The national post is tendering for small double-acting air cylinders to work the gates, stops and pushers on the tray lines in its sorting centres. I want to bid with a 12 mm bore and 50 mm stroke (+1/0), about 5,000 a year. Other strokes of the same bore will follow, tens of thousands a year in all, so share what you can. At 6 bar it has to push 3.4 kg at up to 150 mm/s, or 0.3 kg at up to 500 mm/s, and stop that load by itself at both ends. The loads run on the machine's own guides, and anything heavier at speed gets the machine's own shock absorber. The air is filtered but dry, 1 to 10 bar, with a 16 bar proof test. Halls go from -10 to 60 °C, and nobody will oil these things.

It goes into bays 28 mm wide and 38 mm high, air fittings included, and 90 mm long with the rod in, measured to the face that pushes. Keep it under 150 g, because some ride on moving arms. The machine plates have four holes on a 15.5 mm square; some crews use long M3 screws right through, others short M4 screws into either end. Ports are M5, for 4 x 2.5 mm tube that may leave to the front, the rear or either side. The rod must take their M3 screw-in attachments, and we ship it with a plain pusher fitted. Their fitters swap a bad unit whole and send it back to the depot.

The tender goes mostly on price, so aim for a works cost of 18 euros with fittings. We're a turning and milling shop for pneumatic parts, with two people assembling at a bench, and there's about 20,000 euros for tooling across the whole family.

The designer's answer:

**What the tender fixes**

A 12 mm piston has 113 mm² of area, so it pushes with 68 N at 6 bar and 113 N at 10 bar. A 3.4 kg load weighs 33 N, which leaves half the push for friction and acceleration. A 6 mm rod leaves 85 mm² for the return: 51 N and 85 N.

The stops matter more than the push. At 150 mm/s, 3.4 kg carries 0.038 J; at 500 mm/s, 0.3 kg also carries 0.038 J. I design each end for 0.04 J with 10 bar still pushing.

**One block, or a tube with caps**

A thin round tube with two caps is the light, familiar layout. But a thin tube can't hold an M5 thread, so each port moves into a cap. A cap needs about 8 mm for the fitting's washer and 6 mm to join the tube. With 50 mm of stroke, a piston of about 3.4 mm and 2.8 mm of cushions, that makes 84 mm before the pusher, and about 95 mm with it. The bay allows 90 mm, and the tube would still need a bracket for the four screws.

So one aluminium block is barrel, port housing and mount. It is 25 x 25 mm, with its corners rounded off to 32 mm. The ports sit over the guide and the piston's end position, where they add no length. The body adds up as 2.2 mm for the front ring, 4.9 guide, 1.4 cushion, 50.1 travel, 3.4 piston, 1.4 cushion, 2.8 cover and 0.8 rim: 67 mm.

**The body comes off a long bar**

Price decides here. An extrusion in 6063-T6 brings the outside and the two side grooves with it, and every stroke is sawn from the same bar. Milling those grooves from solid would cost machine time on each piece. The grooves take out about 9 g. They have the shape for slide-in switches, but the piston has no magnet. About 26 cm³ of aluminium weighs 71 g; in steel the body alone would pass 200 g.

The bore is honed to 12.03 mm, then hard anodised, which takes 0.025 mm and gives the seal a hard track. Mounting holes are 3.4 mm, passing a long M3 screw and serving as the core for M4. Each end has 7 mm of M4 thread behind a counterbore of 6.5 x 3.5 mm.

The body's tightest wall under air pressure is the floor of the front port, 0.5 mm over the guide's seat. As a clamped disc 4.2 mm across at 16 bar it sees 0.75 x 1.6 x 2.1² / 0.5² = 21 MPa.

**Closing the two ends**

The front must open for assembly, so a bore circlip holds the rod guide. A second circlip at the rear would need 2.2 mm of lip and groove, where a swaged rim needs 0.8 mm, and it would add a bought piece. The rear cover is therefore slipped in to a shoulder and the body's rim is swaged over it. The 0.4 mm lip shears over π x 13 x 0.4 = 16 mm², so a 480 N blow loads it with 29 MPa. At the front the same blow presses the groove's wall, about 11.5 mm² without the circlip's gap, with 42 MPa.

**Stopping 0.04 J in half a millimetre**

Adjustable air cushions need a spear and a seal at each end, about 5 mm each, and the bay has less than 6 mm to spare. I use a moulded TPU ring, 10.8 mm across and 1.4 mm thick, the same one at both ends so that one small mould serves. I estimate its stiffness at 1,500 N/mm. It then gives 0.32 mm and 480 N: ½ x 480 x 0.32 = 77 mJ, against 40 mJ from the load and 36 mJ from the air. Metal would meet after 0.5 mm. Vents across the face let air under it, so most of the piston pushes from the start.

**Rod, guide and piston**

The rod is 304 stainless, ground to 5.98 mm. It runs directly in a hard-anodised 6061-T6 guide. A bronze bush could sit in the 2 mm ahead of the rod seal, but it would add a piece and a pressing for no more bearing length.

The supports are closest when the rod is out. From the middle of the guide's front land to the piston's rear land is 8.1 mm, and the pusher's face is 64.7 mm ahead. One newton sideways there puts 9 N on the guide, or 0.8 MPa on a land 6 mm wide and 1.9 mm long. That is my limit, and it relies on the machine's guides.

The piston is pressed on a 4 mm spigot with 0.03 mm of interference, and the spigot's end is staked. That costs less length than a nut: the head is 0.8 mm high and sits inside the piston.

**Getting seals past holes and edges**

The front air hole lies where the piston seal must pass on its way in. The bore there is opened to 12.6 mm, wider than the free seal at 12.5 mm, and a 20 degree ramp follows. The circlip groove's rear wall is also a ramp, for the guide's O-ring. The rod's spanner flats end in 30 degree ramps and always stay ahead of the guide.

**Air in, from any side**

Common push-in elbows stand roughly 15 mm high, and over a 25 mm body that fills or exceeds the 38 mm bay. A catalogue banjo elbow stands 8.8 mm and can be aimed before its stud is tightened. The smallest passage is the 1.2 mm drilling below each port. At 500 mm/s the air passes it at about 50 m/s, so it should not limit the speed.

Also bought are two equal O-rings of 11 x 1 mm, a U-cup for the rod, a slim double-acting piston seal and the circlip. All seals are nitrile. There are no cables, and the tubes belong to the machine.

**The pusher**

A headed bolt with a 7 mm hexagon screws 5 mm into the rod's M3 thread, and a nut locks it. Both are cold headed, which pays because every stroke uses them. Removing them frees the thread for the post's attachments.

**Assembly and depot repair**

The cover goes in with its O-ring and is swaged. The piston is pressed and staked on the rod, then takes its seal and cushion. This set enters the greased bore from the front. The guide, with its seals and cushion, slides over the rod, and the circlip closes the cylinder. Elbows and pusher come last. The depot can change every moving piece, and the guide with its seals, from the front. The rear O-ring doesn't move, but it can't be changed, so a leak there costs the body.

**Check against the brief**

- Stroke: not shown yet. Nominally it is 50.1 mm between unloaded cushions, and about 50.4 mm at 10 bar with the circlip's 0.2 mm of play. The tolerances of body, guide, piston and cushions must be added up before release.
- Push: met; 68 N at 6 bar is twice the weight of 3.4 kg. With the same margin the return lifts only 2.5 kg. Lifting 3.4 kg leaves it 18 N for friction, so the post must say if it pulls loads up. Reaching 500 mm/s with 0.3 kg is to be tested.
- Stopping both loads: to be tested. By calculation the cushion uses 0.32 of its 0.5 mm, or 0.35 with 3.4 kg moving down, but its stiffness is an estimate and will change between -10 and 60 °C. The front blow also bends the piston's 0.9 mm front land with about 100 MPa; its fatigue at the seal groove must be worked out.
- Bay: met. Width is 25 of 28 mm, height 33.8 of 38 mm and length 78.3 of 90 mm, or 84.2 mm with the rear elbow aimed backward.
- Mass: met; 100 to 110 g by estimate against 150 g, to be weighed.
- Other strokes: met; only the body and the rod change length.
- Screws, ports, tube and rod thread: met. Other M5 fittings seat only if their stud is 4 mm or shorter.
- 16 bar proof: the port floor's 21 MPa is far below the yield of about 170 MPa; every unit is to be tested before its elbows go on, because they are rated for only 10 bar. If the post wants them proofed too, other elbows are needed; I have to ask.
- Running at 1 bar, sealing from -10 to 60 °C and life on the first grease: to be tested, over a number of strokes that the post has yet to give.
- 18 euros and the tooling budget: not costed. Pieces, bench time and tools must be priced before the bid. The shared extrusion, the swaged rear and the repeated cushion and O-ring serve them.

The weak spots are the 1 N side load, the thin port floor, the piston's front land, and the lack of a brake: with the air off, only seal friction holds the load. I release it for a gate or pusher that could drop only where the machine has a pilot-operated check valve close to the cylinder, and a pin to carry the load before anyone vents it or reaches underneath. Both belong to the machine, like its guides, shock absorbers and the throttles that hold the speed, so the offer and a leaflet in each box must state them as a condition of use. The post hasn't confirmed them, so this stays open.

design.py (build123d, millimetres) builds the pieces and their assembly, and ends with product, the parts list, where each made piece names the folder of its shop programs. Its other words: bodies: what moves as one, the first standing still; joins: how the copies of a body hold; joints: a tree, each at 0 in the pose drawn; holds_by: the pair that keeps a setting, or hand, or load; stops: copies that meet at the end of a range; order: each copy with the way it comes from, and how far; show: about six seconds of the product at work; stands: false if it is held, hung or bolted down; mounted: what a wall, door or bench holds; set: formed after fitting; carries: the load of its use; yearly: how many are made in a year; spec: the ratings, loads, sizes and flows of such a product; drives: what moves each axis; tools: tool points with their payload.

FILE: design.py
"""Compact double-acting air cylinder, 12 mm bore and 50 mm stroke, with rubber cushions, two bought banjo elbows and a pusher tip."""

import math

from build123d import *


BORE = 12
STROKE = 50
TRAVEL = STROKE + 0.1  # between the unloaded cushions; the air squeezes them 0.1 more, and the stroke stays within +1.0/0
WORKING_BAR = 6
MOST_BAR = 10
PROOF_BAR = 16
EDGE = 0.2  # broken edges
BEARING_EDGE = 0.1  # at the outer ends of the rod's two bearings
LEAD_IN = 0.3  # chamfers where pieces go together
SEAL_LEAD = 0.25  # depth of the ramps at the mouths of both seats
SEAL_RAMP_ANGLE = 20  # turned ramps that a seal passes, from the axis
MILLED_RAMP_ANGLE = 30  # milled ones

BODY_W = 25
BODY_CORNERS = 32
BODY_L = STROKE + 17
BODY_EDGE_R = 0.5
BODY_END_CHAMFER = 0.3
SWITCH_SLOT_W = 5.6
SWITCH_SLOT_DEPTH = 4.7
SWITCH_SLOT_MOUTH = 4.6
SWITCH_SLOT_LIP = 0.9
SWITCH_SLOT_R = 0.2
MOUNT_PITCH = 15.5
MOUNT_HOLE = 3.4  # passes a long M3 screw, and is the core of the M4 threads
MOUNT_THREAD = 4  # M4 x 0.7, from both ends
MOUNT_THREAD_PITCH = 0.7
MOUNT_THREAD_L = 7
BODY_TAP_CLASS = "7G"  # mounting holes and ports are tapped over size, and are 6H after the hard anodising
MOUNT_CBORE = 6.5  # for an ISO 4762 M3 head
MOUNT_CBORE_DEPTH = 3.5  # at both ends
BORE_D = BORE + 0.03  # honed to Ra 0.2; the hard anodising takes 0.025 and leaves it within H8
SEAT_D = 13  # for the rod guide in front, and for the cover at the rear
SEAT_FIT = 0.07  # of guide and cover; 0.02 is left on the guide after anodising
RING_LIP = 1
RING_GROOVE_D = 13.6  # DIN 472, bore 13; its front wall bears 2 kN from the ring, and its rear wall is a ramp for the O-ring
RING_GROOVE_W = 1.2  # 1.1 H13, near its top for the anodising
RELIEF_D = 12.6  # wider than the free piston seal, which passes the front air hole in it and only then meets its ramp
RELIEF_END = 7.2
PORT_FROM_END = 5.5
PORT_THREAD = 5  # M5 x 0.8 air port
PORT_PITCH = 0.8
PORT_THREAD_L = 4.3  # to the tip of a form F bottoming tap, whose lead of one pitch lets a stock M5 fitting with a 4 mm stud seat
PORT_CORE = PORT_THREAD - PORT_PITCH
PORT_DEPTH = 5.5  # all that the wall over the guide's seat allows
AIR_HOLE = 1.2  # from the floor of each port; drilled before the bore is finished, so that no burr stays
AIR_HOLE_OFFSET = 1  # rearward, clear of the guide's flange and of the piston seal
PORTS_Z = (PORT_FROM_END, BODY_L - PORT_FROM_END)

# The O-ring of guide and cover, and its groove: 20% squeeze, 75% fill
GASKET_BORE = 11
GASKET_CORD = 1
GASKET_GROOVE_D = 11.4
GASKET_GROOVE_W = 1.3

# Rear cover: slipped in to a shoulder and sealed by its O-ring; the swaged rim only holds it, and shears at 2.4 kN
COVER_T = 2.8
COVER_GROOVE_Z = 0.6
SWAGE_D = 14
SWAGE_DEPTH = 0.4
SWAGE_LIP_D = 12.2  # the lip is the metal that the punch displaces
COVER_SEAT_DEPTH = COVER_T + 2 * SWAGE_DEPTH
COVER_Z = BODY_L - COVER_SEAT_DEPTH

# Cushion, polyurethane of 95 Shore A, one at each end of the stroke: z runs from its back
# At about 1500 N/mm it stops 0.04 J and the push of 10 bar in 0.3 mm; metal would meet only after 0.5 mm.
CUSHION_NEWTONS = 480  # at that blow
CUSHION_D = 10.8
CUSHION_T = 1.4
CUSHION_LIP = 0.6  # snaps into the neck of a stub, on the guide and on the piston
CUSHION_BORE = 8.2
CUSHION_VENTS = 4
CUSHION_VENT_W = 1
CUSHION_VENT_DEPTH = 0.3
STUB_NECK_D = 7.4
STUB_COLLAR_D = 8
STUB_L = 0.9

# Retaining ring: DIN 472 section, with low lugs that clear the rod while it is squeezed
RING_T = 1
RING_LUG = 3.1
RING_BACK = 1.8
RING_GAP = 3.6
RING_PLIER_HOLE = 1.2
RING_ANGLE = 50

# Piston rod: z runs from its front end
ROD_D = 6
ROD_FIT = 0.02  # within f8
ROD_OUT = 3.5
ROD_FLATS = 5
ROD_FLATS_L = 3.5  # then a ramp, which the rod seal climbs
ROD_THREAD = 3  # M3 x 0.5
ROD_PITCH = 0.5
ROD_THREAD_L = 6
ROD_CORE = ROD_THREAD - ROD_PITCH
ROD_CORE_DEPTH = 7.5
SPIGOT_D = 4
SPIGOT_PRESS = 0.03  # makes the piston airtight on the rod
RIVET_D = 5.4  # the spigot's end, staked; bears 2.8 kN
RIVET_H = 0.8
DRILL_POINT = 118

# Rod guide: z runs from its front face
GUIDE_Z = RING_LIP + RING_GROOVE_W
GUIDE_L = 4.9  # to the back of its cushion; the bearing runs on through the stub
GUIDE_FLANGE_L = 3.4  # its chamfer rests on the seat's conical shoulder
GUIDE_BORE = 6.03  # reamed over size by the growth of the anodising, which leaves 0.025 of play
GUIDE_NOSE_D = 11  # the air of the front port passes round it
GUIDE_GROOVE_Z = 1.3
SEAT_DEPTH = GUIDE_Z + GUIDE_FLANGE_L - LEAD_IN - SEAT_FIT / 2

# Rod seal: a miniature U-cup, lips toward the pressure
ROD_SEAL_D = 9
ROD_SEAL_W = 2
ROD_SEAL_HEEL = 0.9
ROD_SEAL_LIP = 0.45
ROD_SEAL_FLARE = 0.15
ROD_SEAL_GROOVE_Z = 2  # the land ahead of it takes the side load: 1 N at the extended tip presses it with 0.8 MPa
ROD_SEAL_GROOVE_W = 2.2

# Piston: z runs from its front face
PISTON_Z = GUIDE_Z + GUIDE_L + CUSHION_T + TRAVEL
PISTON_HEAD_L = COVER_Z - CUSHION_T - PISTON_Z
PISTON_L = PISTON_HEAD_L + STUB_L
PISTON_D = BORE - 0.03  # 0.035 of play in the anodised bore
PISTON_GROOVE_Z = 0.9  # the front cushion bends this land with 100 MPa
PISTON_GROOVE_W = 1.5
PISTON_GROOVE_D = 8
PISTON_CBORE = 5.8
PISTON_CBORE_DEPTH = 0.9
ROD_L = ROD_OUT + PISTON_Z
SPIGOT_L = PISTON_L - PISTON_CBORE_DEPTH

# Piston seal: a slim double-acting ring with a waist between two beads
PISTON_SEAL_W = 1.3
PISTON_SEAL_WAIST = 1
PISTON_SEAL_SQUEEZE = 0.25  # 12.5 across when free

# Pusher tip and its lock nut
TIP_FLATS = 7
TIP_HEAD_H = 2.5
TIP_NECK_D = 4.5
TIP_NECK_L = 2.75
TIP_NECK_CONE = 0.3
TIP_NUT_GAP = 0.25  # keeps the nut off the thread's run-out, so that it jams against the rod
TIP_ENGAGED = 5
LOCK_NUT_H = 2.3
HEX_BLANK_D = 8.4  # before it is trimmed
HEX_CHAMFER_ANGLE = 30
TIP_ANGLE = 5
TIP_SHANK_L = TIP_NUT_GAP + LOCK_NUT_H + TIP_ENGAGED

# The banjo elbow is a catalogue fitting, bought whole: elbow, hollow stud, two captive sealing washers and tube nut.
# Elbow: a ball with six flats about its origin; z is the stud's axis and x the outlet's
BLOCK = 8
BLOCK_BALL = 11.2
BLOCK_END = 4.3  # the closed end, blended into the ball
BLOCK_END_R = 2
PARTING_MARK_D = 2.4
PARTING_MARK_H = 0.1
BLOCK_HOLE = 5.1
BLOCK_CBORE = 7.2
ELBOW_ANGLES = (100, 178)  # where the front and the rear outlet point

# The elbow's outlet, under its nut: a thread, and a barb for tube 4 x 2.5
OUTLET_THREAD = 5  # M5 x 0.5
OUTLET_PITCH = 0.5
OUTLET_THREAD_END = 3.8
OUTLET_RELIEF_D = 4.3
OUTLET_RELIEF_W = 1.3
STEM_D = 2.7
STEM_L = 1.3
BARB_D = 3.2
BARB_LAND = 0.4
BARB_TIP_D = 2.4
OUTLET_L = 7
OUTLET_BORE = 1.6

WASHER_D = 7
LOWER_WASHER_BORE = 4.4  # smaller than the thread: it keeps the whole fitting on its stud
LOWER_WASHER_T = 0.8
UPPER_WASHER_BORE = 5.1
UPPER_WASHER_T = 0.5

# Hollow stud: z = 0 under its head
STUD_HEAD_D = 6.9
STUD_HEAD_H = 1.8
STUD_SLOT_W = 1.2
STUD_SLOT_DEPTH = 0.9
STUD_COLLAR_L = 1
STUD_WAIST_D = 4  # the air passes round it
STUD_WAIST_L = 3.5
STUD_NECK_D = 4.2  # for the lower washer
STUD_NECK_L = LOWER_WASHER_T + 0.4  # so that only the head clamps
STUD_BORE = 1.8
STUD_CROSS_HOLE = 1.4
STUD_ENGAGED = 3  # 2.5 of full thread, as M5 air fittings have
STUD_THREAD_CHAMFER = 0.5
STUD_L = BLOCK - STUD_HEAD_H + LOWER_WASHER_T + STUD_ENGAGED
STUD_CROSS_Z = -STUD_COLLAR_L - STUD_WAIST_L / 2
STUD_BORE_DEPTH = STUD_L + STUD_CROSS_Z + STUD_CROSS_HOLE / 2
BLOCK_CBORE_DEPTH = STUD_HEAD_H + UPPER_WASHER_T
SLOT_ANGLES = (132, 138)

# Tube nut: z runs from the face that meets the elbow
TUBE_NUT_D = 6.4
TUBE_NUT_L = 7.4
TUBE_NUT_CHAMFER = 0.4
TUBE_NUT_THREAD_L = 4.6
TUBE_NUT_CORE = OUTLET_THREAD - OUTLET_PITCH
TUBE_NUT_CORE_DEPTH = 5.2  # its shoulder pinches the tube's wall on the barb by 0.18
TUBE_NUT_HOLE = 4.1  # for 4 mm tube
KNURL_TEETH = 20  # diamond knurl
KNURL_HELIX = 30
KNURL_DEPTH = 0.28
KNURL_AXIAL_ANGLE = 120  # of a groove, in a plane through the axis
KNURL_LEAD = math.pi * TUBE_NUT_D / math.tan(math.radians(KNURL_HELIX))

AXIS_Z = BODY_W / 2
ELBOW_Z = BODY_W + LOWER_WASHER_T + BLOCK / 2
STUD_Z = ELBOW_Z + BLOCK / 2 - STUD_HEAD_H
TIP_END = ROD_OUT + LOCK_NUT_H + TIP_NUT_GAP + TIP_NECK_L + TIP_HEAD_H
UP = (Align.CENTER, Align.CENTER, Align.MIN)
DOWN = (Align.CENTER, Align.CENTER, Align.MAX)


def point_length(d):
    """How far a drill's point runs ahead of its full diameter."""
    return d / 2 / math.tan(math.radians(DRILL_POINT / 2))


def ramp_length(depth, angle=SEAL_RAMP_ANGLE):
    return depth / math.tan(math.radians(angle))


def rims(part, d, *levels):
    """The circular edges of diameter d that lie at these levels of z."""
    circles = part.edges().filter_by(GeomType.CIRCLE)
    return [e for e in circles if abs(2 * e.radius - d) < 1e-4 and any(abs(e.center().Z - z) < 1e-4 for z in levels)]


def body_envelope():
    with BuildSketch() as envelope:
        Rectangle(BODY_W, BODY_W)
        Circle(BODY_CORNERS / 2, mode=Mode.INTERSECT)
        fillet(envelope.vertices(), BODY_EDGE_R)
    return envelope.sketch


def switch_slots():
    with BuildSketch() as slots:
        with Locations((BODY_W / 2 - SWITCH_SLOT_DEPTH, 0)):
            Rectangle(SWITCH_SLOT_DEPTH - SWITCH_SLOT_LIP, SWITCH_SLOT_W, align=(Align.MIN, Align.CENTER))
            Rectangle(SWITCH_SLOT_DEPTH, SWITCH_SLOT_MOUTH, align=(Align.MIN, Align.CENTER))
        with Locations((BODY_W / 2, 0)):
            Rectangle(SWITCH_SLOT_LIP, SWITCH_SLOT_W, align=(Align.MIN, Align.CENTER))
        fillet(slots.vertices(), SWITCH_SLOT_R)
        mirror(about=Plane.YZ)
    return slots.sketch


def front_seat_profile():
    """Half the section of the body's front, as (radius, z): lead-in, ring groove and its ramp, seat, shoulder, relief, and ramp into the bore."""
    seat, groove, relief, bore = SEAT_D / 2, RING_GROOVE_D / 2, RELIEF_D / 2, BORE_D / 2
    return [
        (seat + SEAL_LEAD, 0), (seat, ramp_length(SEAL_LEAD)),
        (seat, RING_LIP), (groove, RING_LIP), (groove, GUIDE_Z), (seat, GUIDE_Z + ramp_length(groove - seat)),
        (seat, SEAT_DEPTH), (relief, SEAT_DEPTH + seat - relief), (relief, RELIEF_END), (bore, RELIEF_END + ramp_length(relief - bore)),
    ]


def make_body(swaged=True):
    front, rear = Plane.XY.reverse(), Plane.XY.offset(BODY_L)
    with BuildPart() as body:
        extrude(body_envelope(), amount=BODY_L)
        chamfer(body.faces().filter_by(Axis.Z).edges(), BODY_END_CHAMFER)
        extrude(switch_slots(), amount=BODY_L, mode=Mode.SUBTRACT)
        with BuildSketch(Plane.XZ):
            Polygon((0, 0), *front_seat_profile(), (BORE_D / 2, BODY_L), (0, BODY_L), align=None)
        revolve(axis=Axis.Z, mode=Mode.SUBTRACT)
        with Locations(rear):
            if swaged:
                CounterBoreHole(SWAGE_LIP_D / 2, SWAGE_D / 2, SWAGE_DEPTH, COVER_SEAT_DEPTH)
            else:
                CounterSinkHole(SEAT_D / 2, SEAT_D / 2 + SEAL_LEAD, COVER_SEAT_DEPTH, 2 * MILLED_RAMP_ANGLE)
        with Locations((0, 0, COVER_Z)):
            Cylinder(SEAT_D / 2, COVER_T, align=UP, mode=Mode.SUBTRACT)
        with Locations(front, rear), GridLocations(MOUNT_PITCH, MOUNT_PITCH, 2, 2):
            CounterSinkHole(MOUNT_CBORE / 2, MOUNT_CBORE / 2 + EDGE, MOUNT_CBORE_DEPTH, 90)
            CounterBoreHole(MOUNT_HOLE / 2, MOUNT_THREAD / 2, MOUNT_CBORE_DEPTH + MOUNT_THREAD_L, BODY_L)
        for z in PORTS_Z:
            with Locations(Plane((0, BODY_W / 2, z), x_dir=(0, 0, 1), z_dir=(0, 1, 0))):
                CounterSinkHole(PORT_THREAD / 2, PORT_THREAD / 2 + EDGE, PORT_THREAD_L, 90)
                Cylinder(PORT_CORE / 2, PORT_DEPTH, align=DOWN, mode=Mode.SUBTRACT)
                with Locations((AIR_HOLE_OFFSET, 0)):
                    Cylinder(AIR_HOLE / 2, BODY_W / 2, align=DOWN, mode=Mode.SUBTRACT)
    return body.part


def ring_groove(floor_d, z, width):
    """The section of an outside groove that begins at z."""
    with BuildSketch(Plane.XZ) as groove, Locations((floor_d / 2, z)):
        Rectangle(SEAT_D / 2, width, align=Align.MIN)
    return groove.sketch


def cushion_stub(z):
    """Half the section of the stub that carries a cushion, from z on: a neck, and a collar with a lead-in."""
    neck, collar = STUB_NECK_D / 2, STUB_COLLAR_D / 2
    with BuildSketch(Plane.XZ) as stub, Locations((0, z)):
        Polygon((0, 0), (neck, 0), (neck, CUSHION_LIP), (collar, CUSHION_LIP), (collar, STUB_L - BEARING_EDGE), (collar - BEARING_EDGE, STUB_L), (0, STUB_L), align=None)
    return stub.sketch


def make_rear_cover():
    cover_d = SEAT_D - SEAT_FIT
    with BuildPart() as cover:
        Cylinder(cover_d / 2, COVER_T, align=UP)
        revolve(ring_groove(GASKET_GROOVE_D, COVER_GROOVE_Z, GASKET_GROOVE_W), Axis.Z, mode=Mode.SUBTRACT)
        chamfer(rims(cover, cover_d, 0), BEARING_EDGE)
    return cover.part


def make_cushion():
    with BuildPart() as cushion:
        Cylinder(CUSHION_D / 2, CUSHION_T, align=UP)
        with Locations((0, 0, CUSHION_T)):
            CounterBoreHole(STUB_NECK_D / 2, CUSHION_BORE / 2, CUSHION_T - CUSHION_LIP, CUSHION_T)
            with PolarLocations(CUSHION_BORE / 2, CUSHION_VENTS, 180 / CUSHION_VENTS):
                Box(CUSHION_D / 2, CUSHION_VENT_W, CUSHION_VENT_DEPTH, align=DOWN, mode=Mode.SUBTRACT)
    return cushion.part


def make_piston_rod(staked=True):
    rod_d, spigot_d = ROD_D - ROD_FIT, SPIGOT_D + SPIGOT_PRESS
    flat = ROD_FLATS / 2
    with BuildPart() as rod:
        Cone(rod_d / 2 - LEAD_IN, rod_d / 2, ramp_length(LEAD_IN), align=UP)
        with Locations((0, 0, ROD_L)):
            Cylinder(rod_d / 2, ROD_L - ramp_length(LEAD_IN), align=DOWN)
            Cylinder(spigot_d / 2, SPIGOT_L, align=UP)
        with Locations((0, 0, ROD_L + SPIGOT_L)):
            if staked:
                Cylinder(RIVET_D / 2, RIVET_H, align=UP)
            else:
                Cylinder(spigot_d / 2, RIVET_H * (RIVET_D / spigot_d) ** 2, align=UP)
                chamfer(rod.edges().sort_by(Axis.Z)[-1], LEAD_IN)
        with BuildSketch(Plane.YZ):
            Polygon((flat, 0), (ROD_D, 0), (ROD_D, ROD_FLATS_L + ramp_length(ROD_D - flat, MILLED_RAMP_ANGLE)), (flat, ROD_FLATS_L), align=None)
            mirror(about=Plane.YZ)
        extrude(amount=ROD_D, both=True, mode=Mode.SUBTRACT)
        with Locations(Plane.XY.reverse()):
            CounterSinkHole(ROD_THREAD / 2, ROD_THREAD / 2 + EDGE, ROD_THREAD_L, 90)
        Cylinder(ROD_CORE / 2, ROD_CORE_DEPTH, align=UP, mode=Mode.SUBTRACT)
        with Locations((0, 0, ROD_CORE_DEPTH)):
            Cone(ROD_CORE / 2, 0, point_length(ROD_CORE), align=UP, mode=Mode.SUBTRACT)
    return rod.part


def make_piston():
    with BuildPart() as piston:
        Cylinder(PISTON_D / 2, PISTON_HEAD_L, align=UP)
        revolve(cushion_stub(PISTON_HEAD_L), Axis.Z)
        revolve(ring_groove(PISTON_GROOVE_D, PISTON_GROOVE_Z, PISTON_GROOVE_W), Axis.Z, mode=Mode.SUBTRACT)
        with Locations((0, 0, PISTON_L)):
            CounterBoreHole(SPIGOT_D / 2, PISTON_CBORE / 2, PISTON_CBORE_DEPTH, PISTON_L)
        chamfer(rims(piston, SPIGOT_D, 0), LEAD_IN)
        chamfer(rims(piston, PISTON_D, 0), EDGE)
        chamfer(rims(piston, PISTON_D, PISTON_HEAD_L), BEARING_EDGE)
    return piston.part


def make_rod_guide():
    flange_d = SEAT_D - SEAT_FIT
    with BuildPart() as guide:
        Cylinder(flange_d / 2, GUIDE_FLANGE_L, align=UP)
        Cylinder(GUIDE_NOSE_D / 2, GUIDE_L, align=UP)
        revolve(cushion_stub(GUIDE_L), Axis.Z)
        Cylinder(GUIDE_BORE / 2, GUIDE_L + STUB_L, align=UP, mode=Mode.SUBTRACT)
        revolve(ring_groove(GASKET_GROOVE_D, GUIDE_GROOVE_Z, GASKET_GROOVE_W), Axis.Z, mode=Mode.SUBTRACT)
        with Locations((0, 0, ROD_SEAL_GROOVE_Z)):
            Cylinder(ROD_SEAL_D / 2, ROD_SEAL_GROOVE_W, align=UP, mode=Mode.SUBTRACT)
        chamfer(rims(guide, flange_d, GUIDE_FLANGE_L) + rims(guide, GUIDE_BORE, GUIDE_L + STUB_L), LEAD_IN)
        chamfer(rims(guide, flange_d, 0) + rims(guide, GUIDE_BORE, 0), BEARING_EDGE)
    return guide.part


def make_rod_seal():
    inner, outer = ROD_D / 2, ROD_SEAL_D / 2
    with BuildPart() as seal:
        with BuildSketch(Plane.XZ):
            Polygon(
                (inner, 0), (outer, 0), (outer + ROD_SEAL_FLARE, ROD_SEAL_W), (outer + ROD_SEAL_FLARE - ROD_SEAL_LIP, ROD_SEAL_W),
                ((inner + outer) / 2, ROD_SEAL_HEEL), (inner - ROD_SEAL_FLARE + ROD_SEAL_LIP, ROD_SEAL_W), (inner - ROD_SEAL_FLARE, ROD_SEAL_W),
                align=None,
            )
        revolve(axis=Axis.Z)
    return seal.part


def make_piston_seal():
    inner, outer = (PISTON_GROOVE_D + PISTON_SEAL_W) / 2, (BORE - PISTON_SEAL_W) / 2 + PISTON_SEAL_SQUEEZE
    with BuildPart() as seal:
        with BuildSketch(Plane.XZ):
            with Locations((inner, 0), (outer, 0)):
                Circle(PISTON_SEAL_W / 2)
            with Locations(((inner + outer) / 2, 0)):
                Rectangle(outer - inner, PISTON_SEAL_WAIST)
        revolve(axis=Axis.Z)
    return seal.part


def make_o_ring():
    with BuildPart() as ring:
        Torus((GASKET_BORE + GASKET_CORD) / 2, GASKET_CORD / 2)
    return ring.part


def make_retaining_ring():
    outer = RING_GROOVE_D / 2
    reach, across = outer - RING_LUG + RING_PLIER_HOLE, RING_GAP / 2 + RING_PLIER_HOLE
    turn = math.asin(across / reach)
    with BuildPart() as ring:
        with BuildSketch() as flat:
            Circle(outer + RING_BACK)
            with Locations((0, -0.2 * RING_BACK)):
                Circle(outer - 0.8 * RING_BACK, mode=Mode.SUBTRACT)  # the ring thins toward its lugs
            with Locations(Rotation(0, 0, math.degrees(turn))), Locations((-RING_GAP / 4, -outer)):
                Rectangle(2 * RING_PLIER_HOLE + RING_GAP / 2, 2 * RING_LUG)
            mirror(about=Plane.YZ)
            Circle(outer, mode=Mode.INTERSECT)
            Rectangle(RING_GAP, 2 * outer, align=(Align.CENTER, Align.MAX), mode=Mode.SUBTRACT)
            fillet(flat.vertices(), 0.2 * RING_BACK)
            with Locations(*[(side * across, -reach * math.cos(turn)) for side in (-1, 1)]):
                Circle(RING_PLIER_HOLE / 2, mode=Mode.SUBTRACT)
        extrude(amount=RING_T)
    return ring.part


def hex_blank_profile(height):
    """Half the section of a hexagon's round blank, with both faces chamfered down to the flats."""
    flat, corner = TIP_FLATS / 2, HEX_BLANK_D / 2
    drop = (corner - flat) * math.tan(math.radians(HEX_CHAMFER_ANGLE))
    return [(0, 0), (flat, 0), (corner, drop), (corner, height - drop), (flat, height), (0, height)]


def make_tip_bolt():
    with BuildPart() as bolt:
        with BuildSketch():
            RegularPolygon(TIP_FLATS / 2, 6, major_radius=False)
        extrude(amount=TIP_HEAD_H)
        with BuildSketch(Plane.XZ):
            Polygon(*hex_blank_profile(TIP_HEAD_H), align=None)
        revolve(axis=Axis.Z, mode=Mode.INTERSECT)
        Cylinder(TIP_NECK_D / 2, TIP_NECK_L - TIP_NECK_CONE, align=DOWN)
        with Locations((0, 0, -TIP_NECK_L)):
            Cone(ROD_THREAD / 2, TIP_NECK_D / 2, TIP_NECK_CONE, align=UP)
            Cylinder(ROD_THREAD / 2, TIP_SHANK_L, align=DOWN)
        chamfer(bolt.edges().sort_by(Axis.Z)[0], LEAD_IN)
    return bolt.part


def make_lock_nut():
    with BuildPart() as nut:
        with BuildSketch():
            RegularPolygon(TIP_FLATS / 2, 6, major_radius=False)
            Circle(ROD_THREAD / 2, mode=Mode.SUBTRACT)
        extrude(amount=LOCK_NUT_H)
        with BuildSketch(Plane.XZ):
            Polygon(*hex_blank_profile(LOCK_NUT_H), align=None)
        revolve(axis=Axis.Z, mode=Mode.INTERSECT)
        chamfer(rims(nut, ROD_THREAD, 0, LOCK_NUT_H), EDGE)
    return nut.part


def outlet_profile():
    """Half the section of the elbow's outlet as (length from the block, radius): relief, thread, stem and barb."""
    barb = OUTLET_THREAD_END + STEM_L
    return [
        (0, OUTLET_RELIEF_D / 2), (OUTLET_RELIEF_W, OUTLET_RELIEF_D / 2), (OUTLET_RELIEF_W, OUTLET_THREAD / 2),
        (OUTLET_THREAD_END - LEAD_IN, OUTLET_THREAD / 2), (OUTLET_THREAD_END, OUTLET_THREAD / 2 - LEAD_IN),
        (OUTLET_THREAD_END, STEM_D / 2), (barb, STEM_D / 2), (barb, BARB_D / 2), (barb + BARB_LAND, BARB_D / 2), (OUTLET_L, BARB_TIP_D / 2),
    ]


def make_elbow():
    with BuildPart() as elbow:
        with BuildSketch() as ball:
            Circle(BLOCK_BALL / 2)
            with Locations((-BLOCK_END, 0)):
                Rectangle(BLOCK_END + BLOCK / 2, BLOCK_BALL, align=Align.MIN, mode=Mode.INTERSECT)
            fillet(ball.vertices().group_by(Axis.X)[0].sort_by(Axis.Y)[-1], BLOCK_END_R)
            Polygon((-BLOCK_END, 0), (-BLOCK_END, PARTING_MARK_D / 2), (-BLOCK_END - PARTING_MARK_H, 0), align=None)
        revolve(axis=Axis.X)
        Box(BLOCK_BALL, BLOCK, BLOCK, mode=Mode.INTERSECT)
        with BuildSketch(Plane((BLOCK / 2, 0, 0))):
            Polygon((0, 0), (OUTLET_L, 0), *reversed(outlet_profile()), align=None)
        revolve(axis=Axis.X)
        with Locations(Plane.YZ):
            Cylinder(OUTLET_BORE / 2, BLOCK / 2 + OUTLET_L, align=UP, mode=Mode.SUBTRACT)
        with Locations((0, 0, BLOCK / 2)):
            CounterBoreHole(BLOCK_HOLE / 2, BLOCK_CBORE / 2, BLOCK_CBORE_DEPTH, BLOCK)
    return elbow.part


def make_hollow_stud():
    with BuildPart() as stud:
        Cylinder(STUD_HEAD_D / 2, STUD_HEAD_H, align=UP)
        Cylinder(PORT_THREAD / 2, STUD_L, align=DOWN)
        chamfer(rims(stud, STUD_HEAD_D, STUD_HEAD_H), EDGE)
        chamfer(rims(stud, PORT_THREAD, -STUD_L), STUD_THREAD_CHAMFER)
        revolve(ring_groove(STUD_WAIST_D, -STUD_COLLAR_L - STUD_WAIST_L, STUD_WAIST_L), Axis.Z, mode=Mode.SUBTRACT)
        revolve(ring_groove(STUD_NECK_D, STUD_ENGAGED - STUD_L, STUD_NECK_L), Axis.Z, mode=Mode.SUBTRACT)
        with Locations((0, 0, -STUD_L)):
            Cylinder(STUD_BORE / 2, STUD_BORE_DEPTH, align=UP, mode=Mode.SUBTRACT)
        with Locations((0, 0, STUD_BORE_DEPTH - STUD_L)):
            Cone(STUD_BORE / 2, 0, point_length(STUD_BORE), align=UP, mode=Mode.SUBTRACT)
        with Locations(Plane.YZ.shift_origin((0, 0, STUD_CROSS_Z))):
            Cylinder(STUD_CROSS_HOLE / 2, PORT_THREAD, mode=Mode.SUBTRACT)
        with Locations((0, 0, STUD_HEAD_H)):
            Box(STUD_HEAD_D + 1, STUD_SLOT_W, STUD_SLOT_DEPTH, align=DOWN, mode=Mode.SUBTRACT)
    return stud.part


def knurl_groove(hand):
    """One groove of the knurl, right-handed for hand = 1."""
    root, rise = TUBE_NUT_D / 2 - KNURL_DEPTH, KNURL_DEPTH + EDGE / 2
    half = rise * math.tan(math.radians(KNURL_AXIAL_ANGLE / 2))
    path = Helix(KNURL_LEAD, TUBE_NUT_L + 2, root, center=(0, 0, -1), lefthand=hand < 0)
    with BuildPart() as groove:
        with BuildSketch(Plane.XZ), Locations((root, -1)):
            Polygon((0, 0), (rise, -half), (rise, half), align=None)
        sweep(path=path, is_frenet=True)
    return groove.part


def make_tube_nut():
    grooves = [knurl_groove(hand) for hand in (1, -1)]
    with BuildPart() as nut:
        Cylinder(TUBE_NUT_D / 2, TUBE_NUT_L, align=UP)
        chamfer(rims(nut, TUBE_NUT_D, TUBE_NUT_L), TUBE_NUT_CHAMFER)
        chamfer(rims(nut, TUBE_NUT_D, 0), EDGE)
        for groove in grooves:
            with PolarLocations(0, KNURL_TEETH):
                add(groove, mode=Mode.SUBTRACT)
        Cylinder(OUTLET_THREAD / 2, TUBE_NUT_THREAD_L, align=UP, mode=Mode.SUBTRACT)
        Cylinder(TUBE_NUT_CORE / 2, TUBE_NUT_CORE_DEPTH, align=UP, mode=Mode.SUBTRACT)
        with Locations((0, 0, TUBE_NUT_CORE_DEPTH)):
            Cone(TUBE_NUT_CORE / 2, 0, point_length(TUBE_NUT_CORE), align=UP, mode=Mode.SUBTRACT)
        Cylinder(TUBE_NUT_HOLE / 2, TUBE_NUT_L, align=UP, mode=Mode.SUBTRACT)
    return nut.part


def make_washer(bore, thickness):
    with BuildPart() as washer:
        with BuildSketch():
            Circle(WASHER_D / 2)
            Circle(bore / 2, mode=Mode.SUBTRACT)
        extrude(amount=thickness)
    return washer.part


def on_axis(y, turn=0):
    """On the rod's axis at y from the front face, with z rearward and y up."""
    return Plane((0, y, AXIS_Z), x_dir=(-1, 0, 0), z_dir=(0, 1, 0)).location * Rotation(0, 0, -turn)


def on_tip(y):
    """On the rod's axis, with z forward."""
    return on_axis(y, TIP_ANGLE) * Rotation(180, 0, 0)


def on_port(port, z, turn=0):
    return Location((0, PORTS_Z[port], z), (0, 0, turn))


def on_outlet(port, along):
    """On an elbow's outlet, so far from its block, with z outward."""
    return on_port(port, ELBOW_Z, ELBOW_ANGLES[port]) * Location((BLOCK / 2 + along, 0, 0), (0, 90, 0))


def thread(male, d, pitch, start, end):
    return {"male": male, "d": d, "pitch": pitch, "from": start, "to": end}


if __name__ == "__main__":
    elbow, stud, tube_nut = make_elbow(), make_hollow_stud(), make_tube_nut()
    lower_washer, upper_washer = make_washer(LOWER_WASHER_BORE, LOWER_WASHER_T), make_washer(UPPER_WASHER_BORE, UPPER_WASHER_T)
    o_ring, cushion = make_o_ring(), make_cushion()
    assembly = Compound(children=[
        on_axis(0) * make_body(),  # Body-1
        on_axis(COVER_Z) * make_rear_cover(),  # Rear cover-1
        on_axis(COVER_Z + COVER_GROOVE_Z + GASKET_GROOVE_W / 2) * o_ring,  # Cover O-ring-1
        on_axis(GUIDE_Z) * make_rod_guide(),  # Rod guide-1
        on_axis(GUIDE_Z + GUIDE_GROOVE_Z + GASKET_GROOVE_W / 2) * o_ring,  # Guide O-ring-1
        on_axis(GUIDE_Z + ROD_SEAL_GROOVE_Z) * make_rod_seal(),  # Rod seal-1
        on_axis(GUIDE_Z - RING_T, RING_ANGLE) * make_retaining_ring(),  # Retaining ring-1
        on_axis(-ROD_OUT) * make_piston_rod(),  # Piston rod-1
        on_axis(PISTON_Z) * make_piston(),  # Piston-1
        on_axis(PISTON_Z + PISTON_GROOVE_Z + PISTON_GROOVE_W / 2) * make_piston_seal(),  # Piston seal-1
        *[on_axis(y) * cushion for y in (GUIDE_Z + GUIDE_L, PISTON_Z + PISTON_HEAD_L)],  # Cushion
        on_tip(-ROD_OUT) * make_lock_nut(),  # Lock nut-1
        on_tip(TIP_HEAD_H - TIP_END) * make_tip_bolt(),  # Tip bolt-1
        *[on_port(port, BODY_W) * lower_washer for port in (0, 1)],  # Lower sealing washer
        *[on_port(port, ELBOW_Z, ELBOW_ANGLES[port]) * elbow for port in (0, 1)],  # Elbow
        *[on_port(port, STUD_Z - UPPER_WASHER_T) * upper_washer for port in (0, 1)],  # Upper sealing washer
        *[on_port(port, STUD_Z, SLOT_ANGLES[port]) * stud for port in (0, 1)],  # Hollow stud
        *[on_outlet(port, 0) * tube_nut for port in (0, 1)],  # Tube nut
    ])

PUSH_AREA = math.pi / 4 * BORE**2
FORWARD, REARWARD, UPWARD = [0, -1, 0], [0, 1, 0], [0, 0, 1]
SWIVELS = ("front elbow", "rear elbow")
FITTING = "banjo hose elbow M5 for tube 4 x 2.5, nickel-plated brass, with captive stainless and NBR sealing washers, 10 bar"
FITTING_PARTS = ("Hollow stud", "Upper sealing washer", "Elbow", "Lower sealing washer", "Tube nut")
PORT_THREADS = [thread(False, PORT_THREAD, PORT_PITCH, [0, BODY_W / 2, z], [0, BODY_W / 2 - PORT_THREAD_L, z]) for z in PORTS_Z]
MOUNT_THREADS = [
    thread(False, MOUNT_THREAD, MOUNT_THREAD_PITCH, [x, y, z], [x, y, z + way * MOUNT_THREAD_L])
    for x in (-MOUNT_PITCH / 2, MOUNT_PITCH / 2)
    for y in (-MOUNT_PITCH / 2, MOUNT_PITCH / 2)
    for z, way in ((MOUNT_CBORE_DEPTH, 1), (BODY_L - MOUNT_CBORE_DEPTH, -1))
]

# Supply: filtered air at 1 to 10 bar from the host machine's 5/2 valve; the rear port extends the rod and the front port retracts it.
# The host sets the speed, 50 to 500 mm/s, with a meter-out throttle in each line. Bore, rod and seals are greased for life, so the air needs no oil.
# The cylinder has no cables, boards, switches or brake.
product = {
    "name": "Compact air cylinder, bore 12, stroke 50",
    "yearly": 5000,  # of this bore and stroke
    "pieces": {
        "Body": {"folder": "body", "material": "aluminium 6063-T6", "finish": "hard anodised aluminium", "set": True,
                 "threads": PORT_THREADS + MOUNT_THREADS},
        "Rear cover": {"folder": "rear_cover", "material": "aluminium 6061-T6", "finish": "anodised aluminium"},
        "Rod guide": {"folder": "rod_guide", "material": "aluminium 6061-T6", "finish": "dark grey hard anodised aluminium"},
        "Piston rod": {"folder": "piston_rod", "material": "stainless steel 304", "finish": "stainless steel", "set": True,
                       "threads": [thread(False, ROD_THREAD, ROD_PITCH, [0, 0, 0], [0, 0, ROD_THREAD_L])]},
        "Piston": {"folder": "piston", "material": "aluminium 6061-T6", "finish": "aluminium"},
        "Cushion": {"folder": "cushion", "material": "TPU", "finish": "amber plastic"},
        "Tip bolt": {"folder": "tip_bolt", "material": "stainless steel 304", "finish": "stainless steel",
                     "threads": [thread(True, ROD_THREAD, ROD_PITCH, [0, 0, -TIP_NECK_L - ROD_PITCH], [0, 0, -TIP_NECK_L - TIP_SHANK_L])]},
        "Lock nut": {"folder": "lock_nut", "material": "stainless steel 304", "finish": "stainless steel",
                     "threads": [thread(False, ROD_THREAD, ROD_PITCH, [0, 0, 0], [0, 0, LOCK_NUT_H])]},
        "Guide O-ring": {"bought": f"ORING {GASKET_BORE}x{GASKET_CORD}", "material": "rubber NBR"},
        "Cover O-ring": {"bought": f"ORING {GASKET_BORE}x{GASKET_CORD}", "material": "rubber NBR"},
        "Rod seal": {"bought": "pneumatic rod seal 6 x 9 x 2, U-cup, NBR 70", "material": "rubber NBR", "finish": "black rubber", "grams": 0.08},
        "Piston seal": {"bought": "pneumatic piston seal 12 x 8 x 1.3, double-acting, NBR 70", "material": "rubber NBR", "finish": "black rubber", "grams": 0.1},
        "Retaining ring": {"bought": "bore circlip 13 x 1 with low lugs, groove 13.6 x 1.1", "material": "spring steel", "finish": "blackened spring steel", "grams": 0.4},
        "Elbow": {"bought": FITTING, "material": "brass", "finish": "nickel", "grams": 2.8,
                  "threads": [thread(True, OUTLET_THREAD, OUTLET_PITCH, [BLOCK / 2 + OUTLET_RELIEF_W, 0, 0], [BLOCK / 2 + OUTLET_THREAD_END, 0, 0])]},
        "Hollow stud": {"bought": FITTING, "material": "brass", "finish": "nickel", "grams": 1.7,
                        "threads": [thread(True, PORT_THREAD, PORT_PITCH, [0, 0, STUD_ENGAGED - STUD_L], [0, 0, -STUD_L])]},
        "Tube nut": {"bought": FITTING, "material": "brass", "finish": "nickel", "grams": 0.7,
                     "threads": [thread(False, OUTLET_THREAD, OUTLET_PITCH, [0, 0, 0], [0, 0, TUBE_NUT_THREAD_L])]},
        "Lower sealing washer": {"bought": FITTING, "material": "stainless steel and rubber NBR", "finish": "black rubber", "grams": 0.1},
        "Upper sealing washer": {"bought": FITTING, "material": "stainless steel and rubber NBR", "finish": "black rubber", "grams": 0.05},
    },
    "bodies": {
        "barrel": ["Body-1"],
        "piston seal": ["Piston seal-1"],
        "rod": ["Piston rod-1", "Piston-1", "Cushion-2", "Lock nut-1", "Tip bolt-1"],
        **{name: [f"Elbow-{n}", f"Tube nut-{n}"] for n, name in enumerate(SWIVELS, 1)},
    },
    "joins": [
        ["Body-1", "Rear cover-1", "stake"],  # swaged all round
        ["Retaining ring-1", "Body-1", "snap"],  # squeezed with pliers and let into its groove
        ["Piston rod-1", "Piston-1", "press"],
        ["Piston rod-1", "Piston-1", "stake"],
        ["Cushion-1", "Rod guide-1", "snap"],
        ["Cushion-2", "Piston-1", "snap"],
    ],
    "joints": [
        {"name": "stroke", "type": "slide", "on": "barrel", "moves": "piston seal", "at": [0, GUIDE_Z, AXIS_Z], "axis": FORWARD, "range": [0, TRAVEL]},
        {"name": "rod spin", "type": "hinge", "on": "piston seal", "moves": "rod", "at": [0, PISTON_Z, AXIS_Z], "axis": FORWARD},
        # An elbow is aimed while its stud is slack, and then locked; it is no rotary joint
        *[{"name": f"{name} swivel", "type": "hinge", "on": "barrel", "moves": name, "at": [0, PORTS_Z[port], ELBOW_Z], "axis": UPWARD,
           "holds_by": [f"Hollow stud-{port + 1}", f"Elbow-{port + 1}"]} for port, name in enumerate(SWIVELS)],
    ],
    "stops": [
        {"joint": "stroke", "at": 0, "between": ["Cushion-2", "Rear cover-1"]},
        {"joint": "stroke", "at": TRAVEL, "between": ["Piston-1", "Cushion-1"]},
    ],
    # The air drives the piston with its seal. These are the forces of the push; the pull is 51 N at 6 bar and 85 N at 10
    "drives": [{"joint": "stroke", "by": ["Body-1", "Piston seal-1"], "rated": round(PUSH_AREA * WORKING_BAR / 10), "peak": round(PUSH_AREA * MOST_BAR / 10), "speed": 500}],
    # Half the push at 6 bar, moved along the rod on a guide of its own; the extended tip takes 1 N from the side.
    # Most load and most speed are separate limits, tied by the 0.04 J that a cushion is rated for: 3.4 kg up to 150 mm/s,
    # 1 kg up to 280 mm/s, 0.3 kg at 500 mm/s. Beyond that curve the host stops the load with a shock absorber of its own.
    "tools": [{"on": "Tip bolt-1", "at": [0, -TIP_END, AXIS_Z], "payload_kg": 3.4}],
    "carries": [{"on": ["Tip bolt-1"], "newtons": round(PUSH_AREA * MOST_BAR / 10), "way": REARWARD}],
    "mounted": ["Body-1"],
    "stands": False,
    "order": [
        {"put": ["Body-1"]},
        {"group": "cover set", "steps": [{"put": ["Rear cover-1"]}, {"put": ["Cover O-ring-1"], "from": FORWARD, "travel": 5}]},
        {"put": ["@cover set"], "from": REARWARD, "travel": 10},  # greased, pushed to its shoulder, then swaged in
        {"group": "rod set", "steps": [
            {"put": ["Piston rod-1"]},
            {"put": ["Piston-1"], "from": REARWARD, "travel": 12},
            {"put": ["Piston seal-1"], "from": REARWARD, "travel": 10},
            {"put": ["Cushion-2"], "from": REARWARD, "travel": 5},
        ]},
        {"put": ["@rod set"], "from": FORWARD, "travel": BODY_L + 5},  # bore, seal and rod are filmed with lithium grease first
        {"group": "guide set", "steps": [
            {"put": ["Rod guide-1"]},
            {"put": ["Rod seal-1"], "from": REARWARD, "travel": 8},  # folded in through the bore
            {"put": ["Guide O-ring-1"], "from": REARWARD, "travel": 8},
            {"put": ["Cushion-1"], "from": REARWARD, "travel": 5},
        ]},
        {"put": ["@guide set"], "from": FORWARD, "travel": 16},  # greased; ramps lead its seals over the rod's flats and out of the ring's groove
        {"put": ["Retaining ring-1"], "from": FORWARD, "travel": 10},
        *[{"put": [f"{part}-{n}" for part in FITTING_PARTS], "from": UPWARD, "travel": 10} for n in (1, 2)],  # each fitting whole
        {"group": "tip", "steps": [{"put": ["Tip bolt-1"]}, {"put": ["Lock nut-1"], "from": REARWARD, "travel": 10}]},
        {"put": ["@tip"], "from": FORWARD, "travel": 10},
    ],
    "show": [
        {"move": {"stroke": TRAVEL}, "seconds": 1},
        {"move": {"stroke": TRAVEL}, "seconds": 0.8},
        {"move": {"stroke": 0}, "seconds": 1},
        {"move": {"stroke": 0}, "seconds": 0.4},
        *[{"move": {"stroke": to}, "seconds": 0.35} for to in (TRAVEL, TRAVEL, 0, 0) * 2],
    ],
    "spec": {
        "size": [BODY_W, BODY_L + TIP_END, ELBOW_Z + BLOCK / 2],
        "grams": 110,
        "mates": [["Body-1", "M4"], ["Body-1", "M5"], ["Piston rod-1", "M3"]],
        "loads": [{"in": "Body-1", "bar": PROOF_BAR}, *[{"on": end, "newtons": CUSHION_NEWTONS, "way": way} for end, way in (("Rod guide-1", FORWARD), ("Rear cover-1", REARWARD))]],
        "flows": [
            {"of": "air", "bar": MOST_BAR, "in": list(on_outlet(0, OUTLET_L - 1).position), "out": [0, PISTON_Z / 2, AXIS_Z + (BORE + ROD_D) / 4], "bore": 1},
            {"of": "air", "bar": MOST_BAR, "in": list(on_outlet(1, OUTLET_L - 1).position), "out": [0, COVER_Z - CUSHION_T / 2, AXIS_Z + (BORE + CUSHION_D) / 4], "bore": 1},
        ],
    },
}
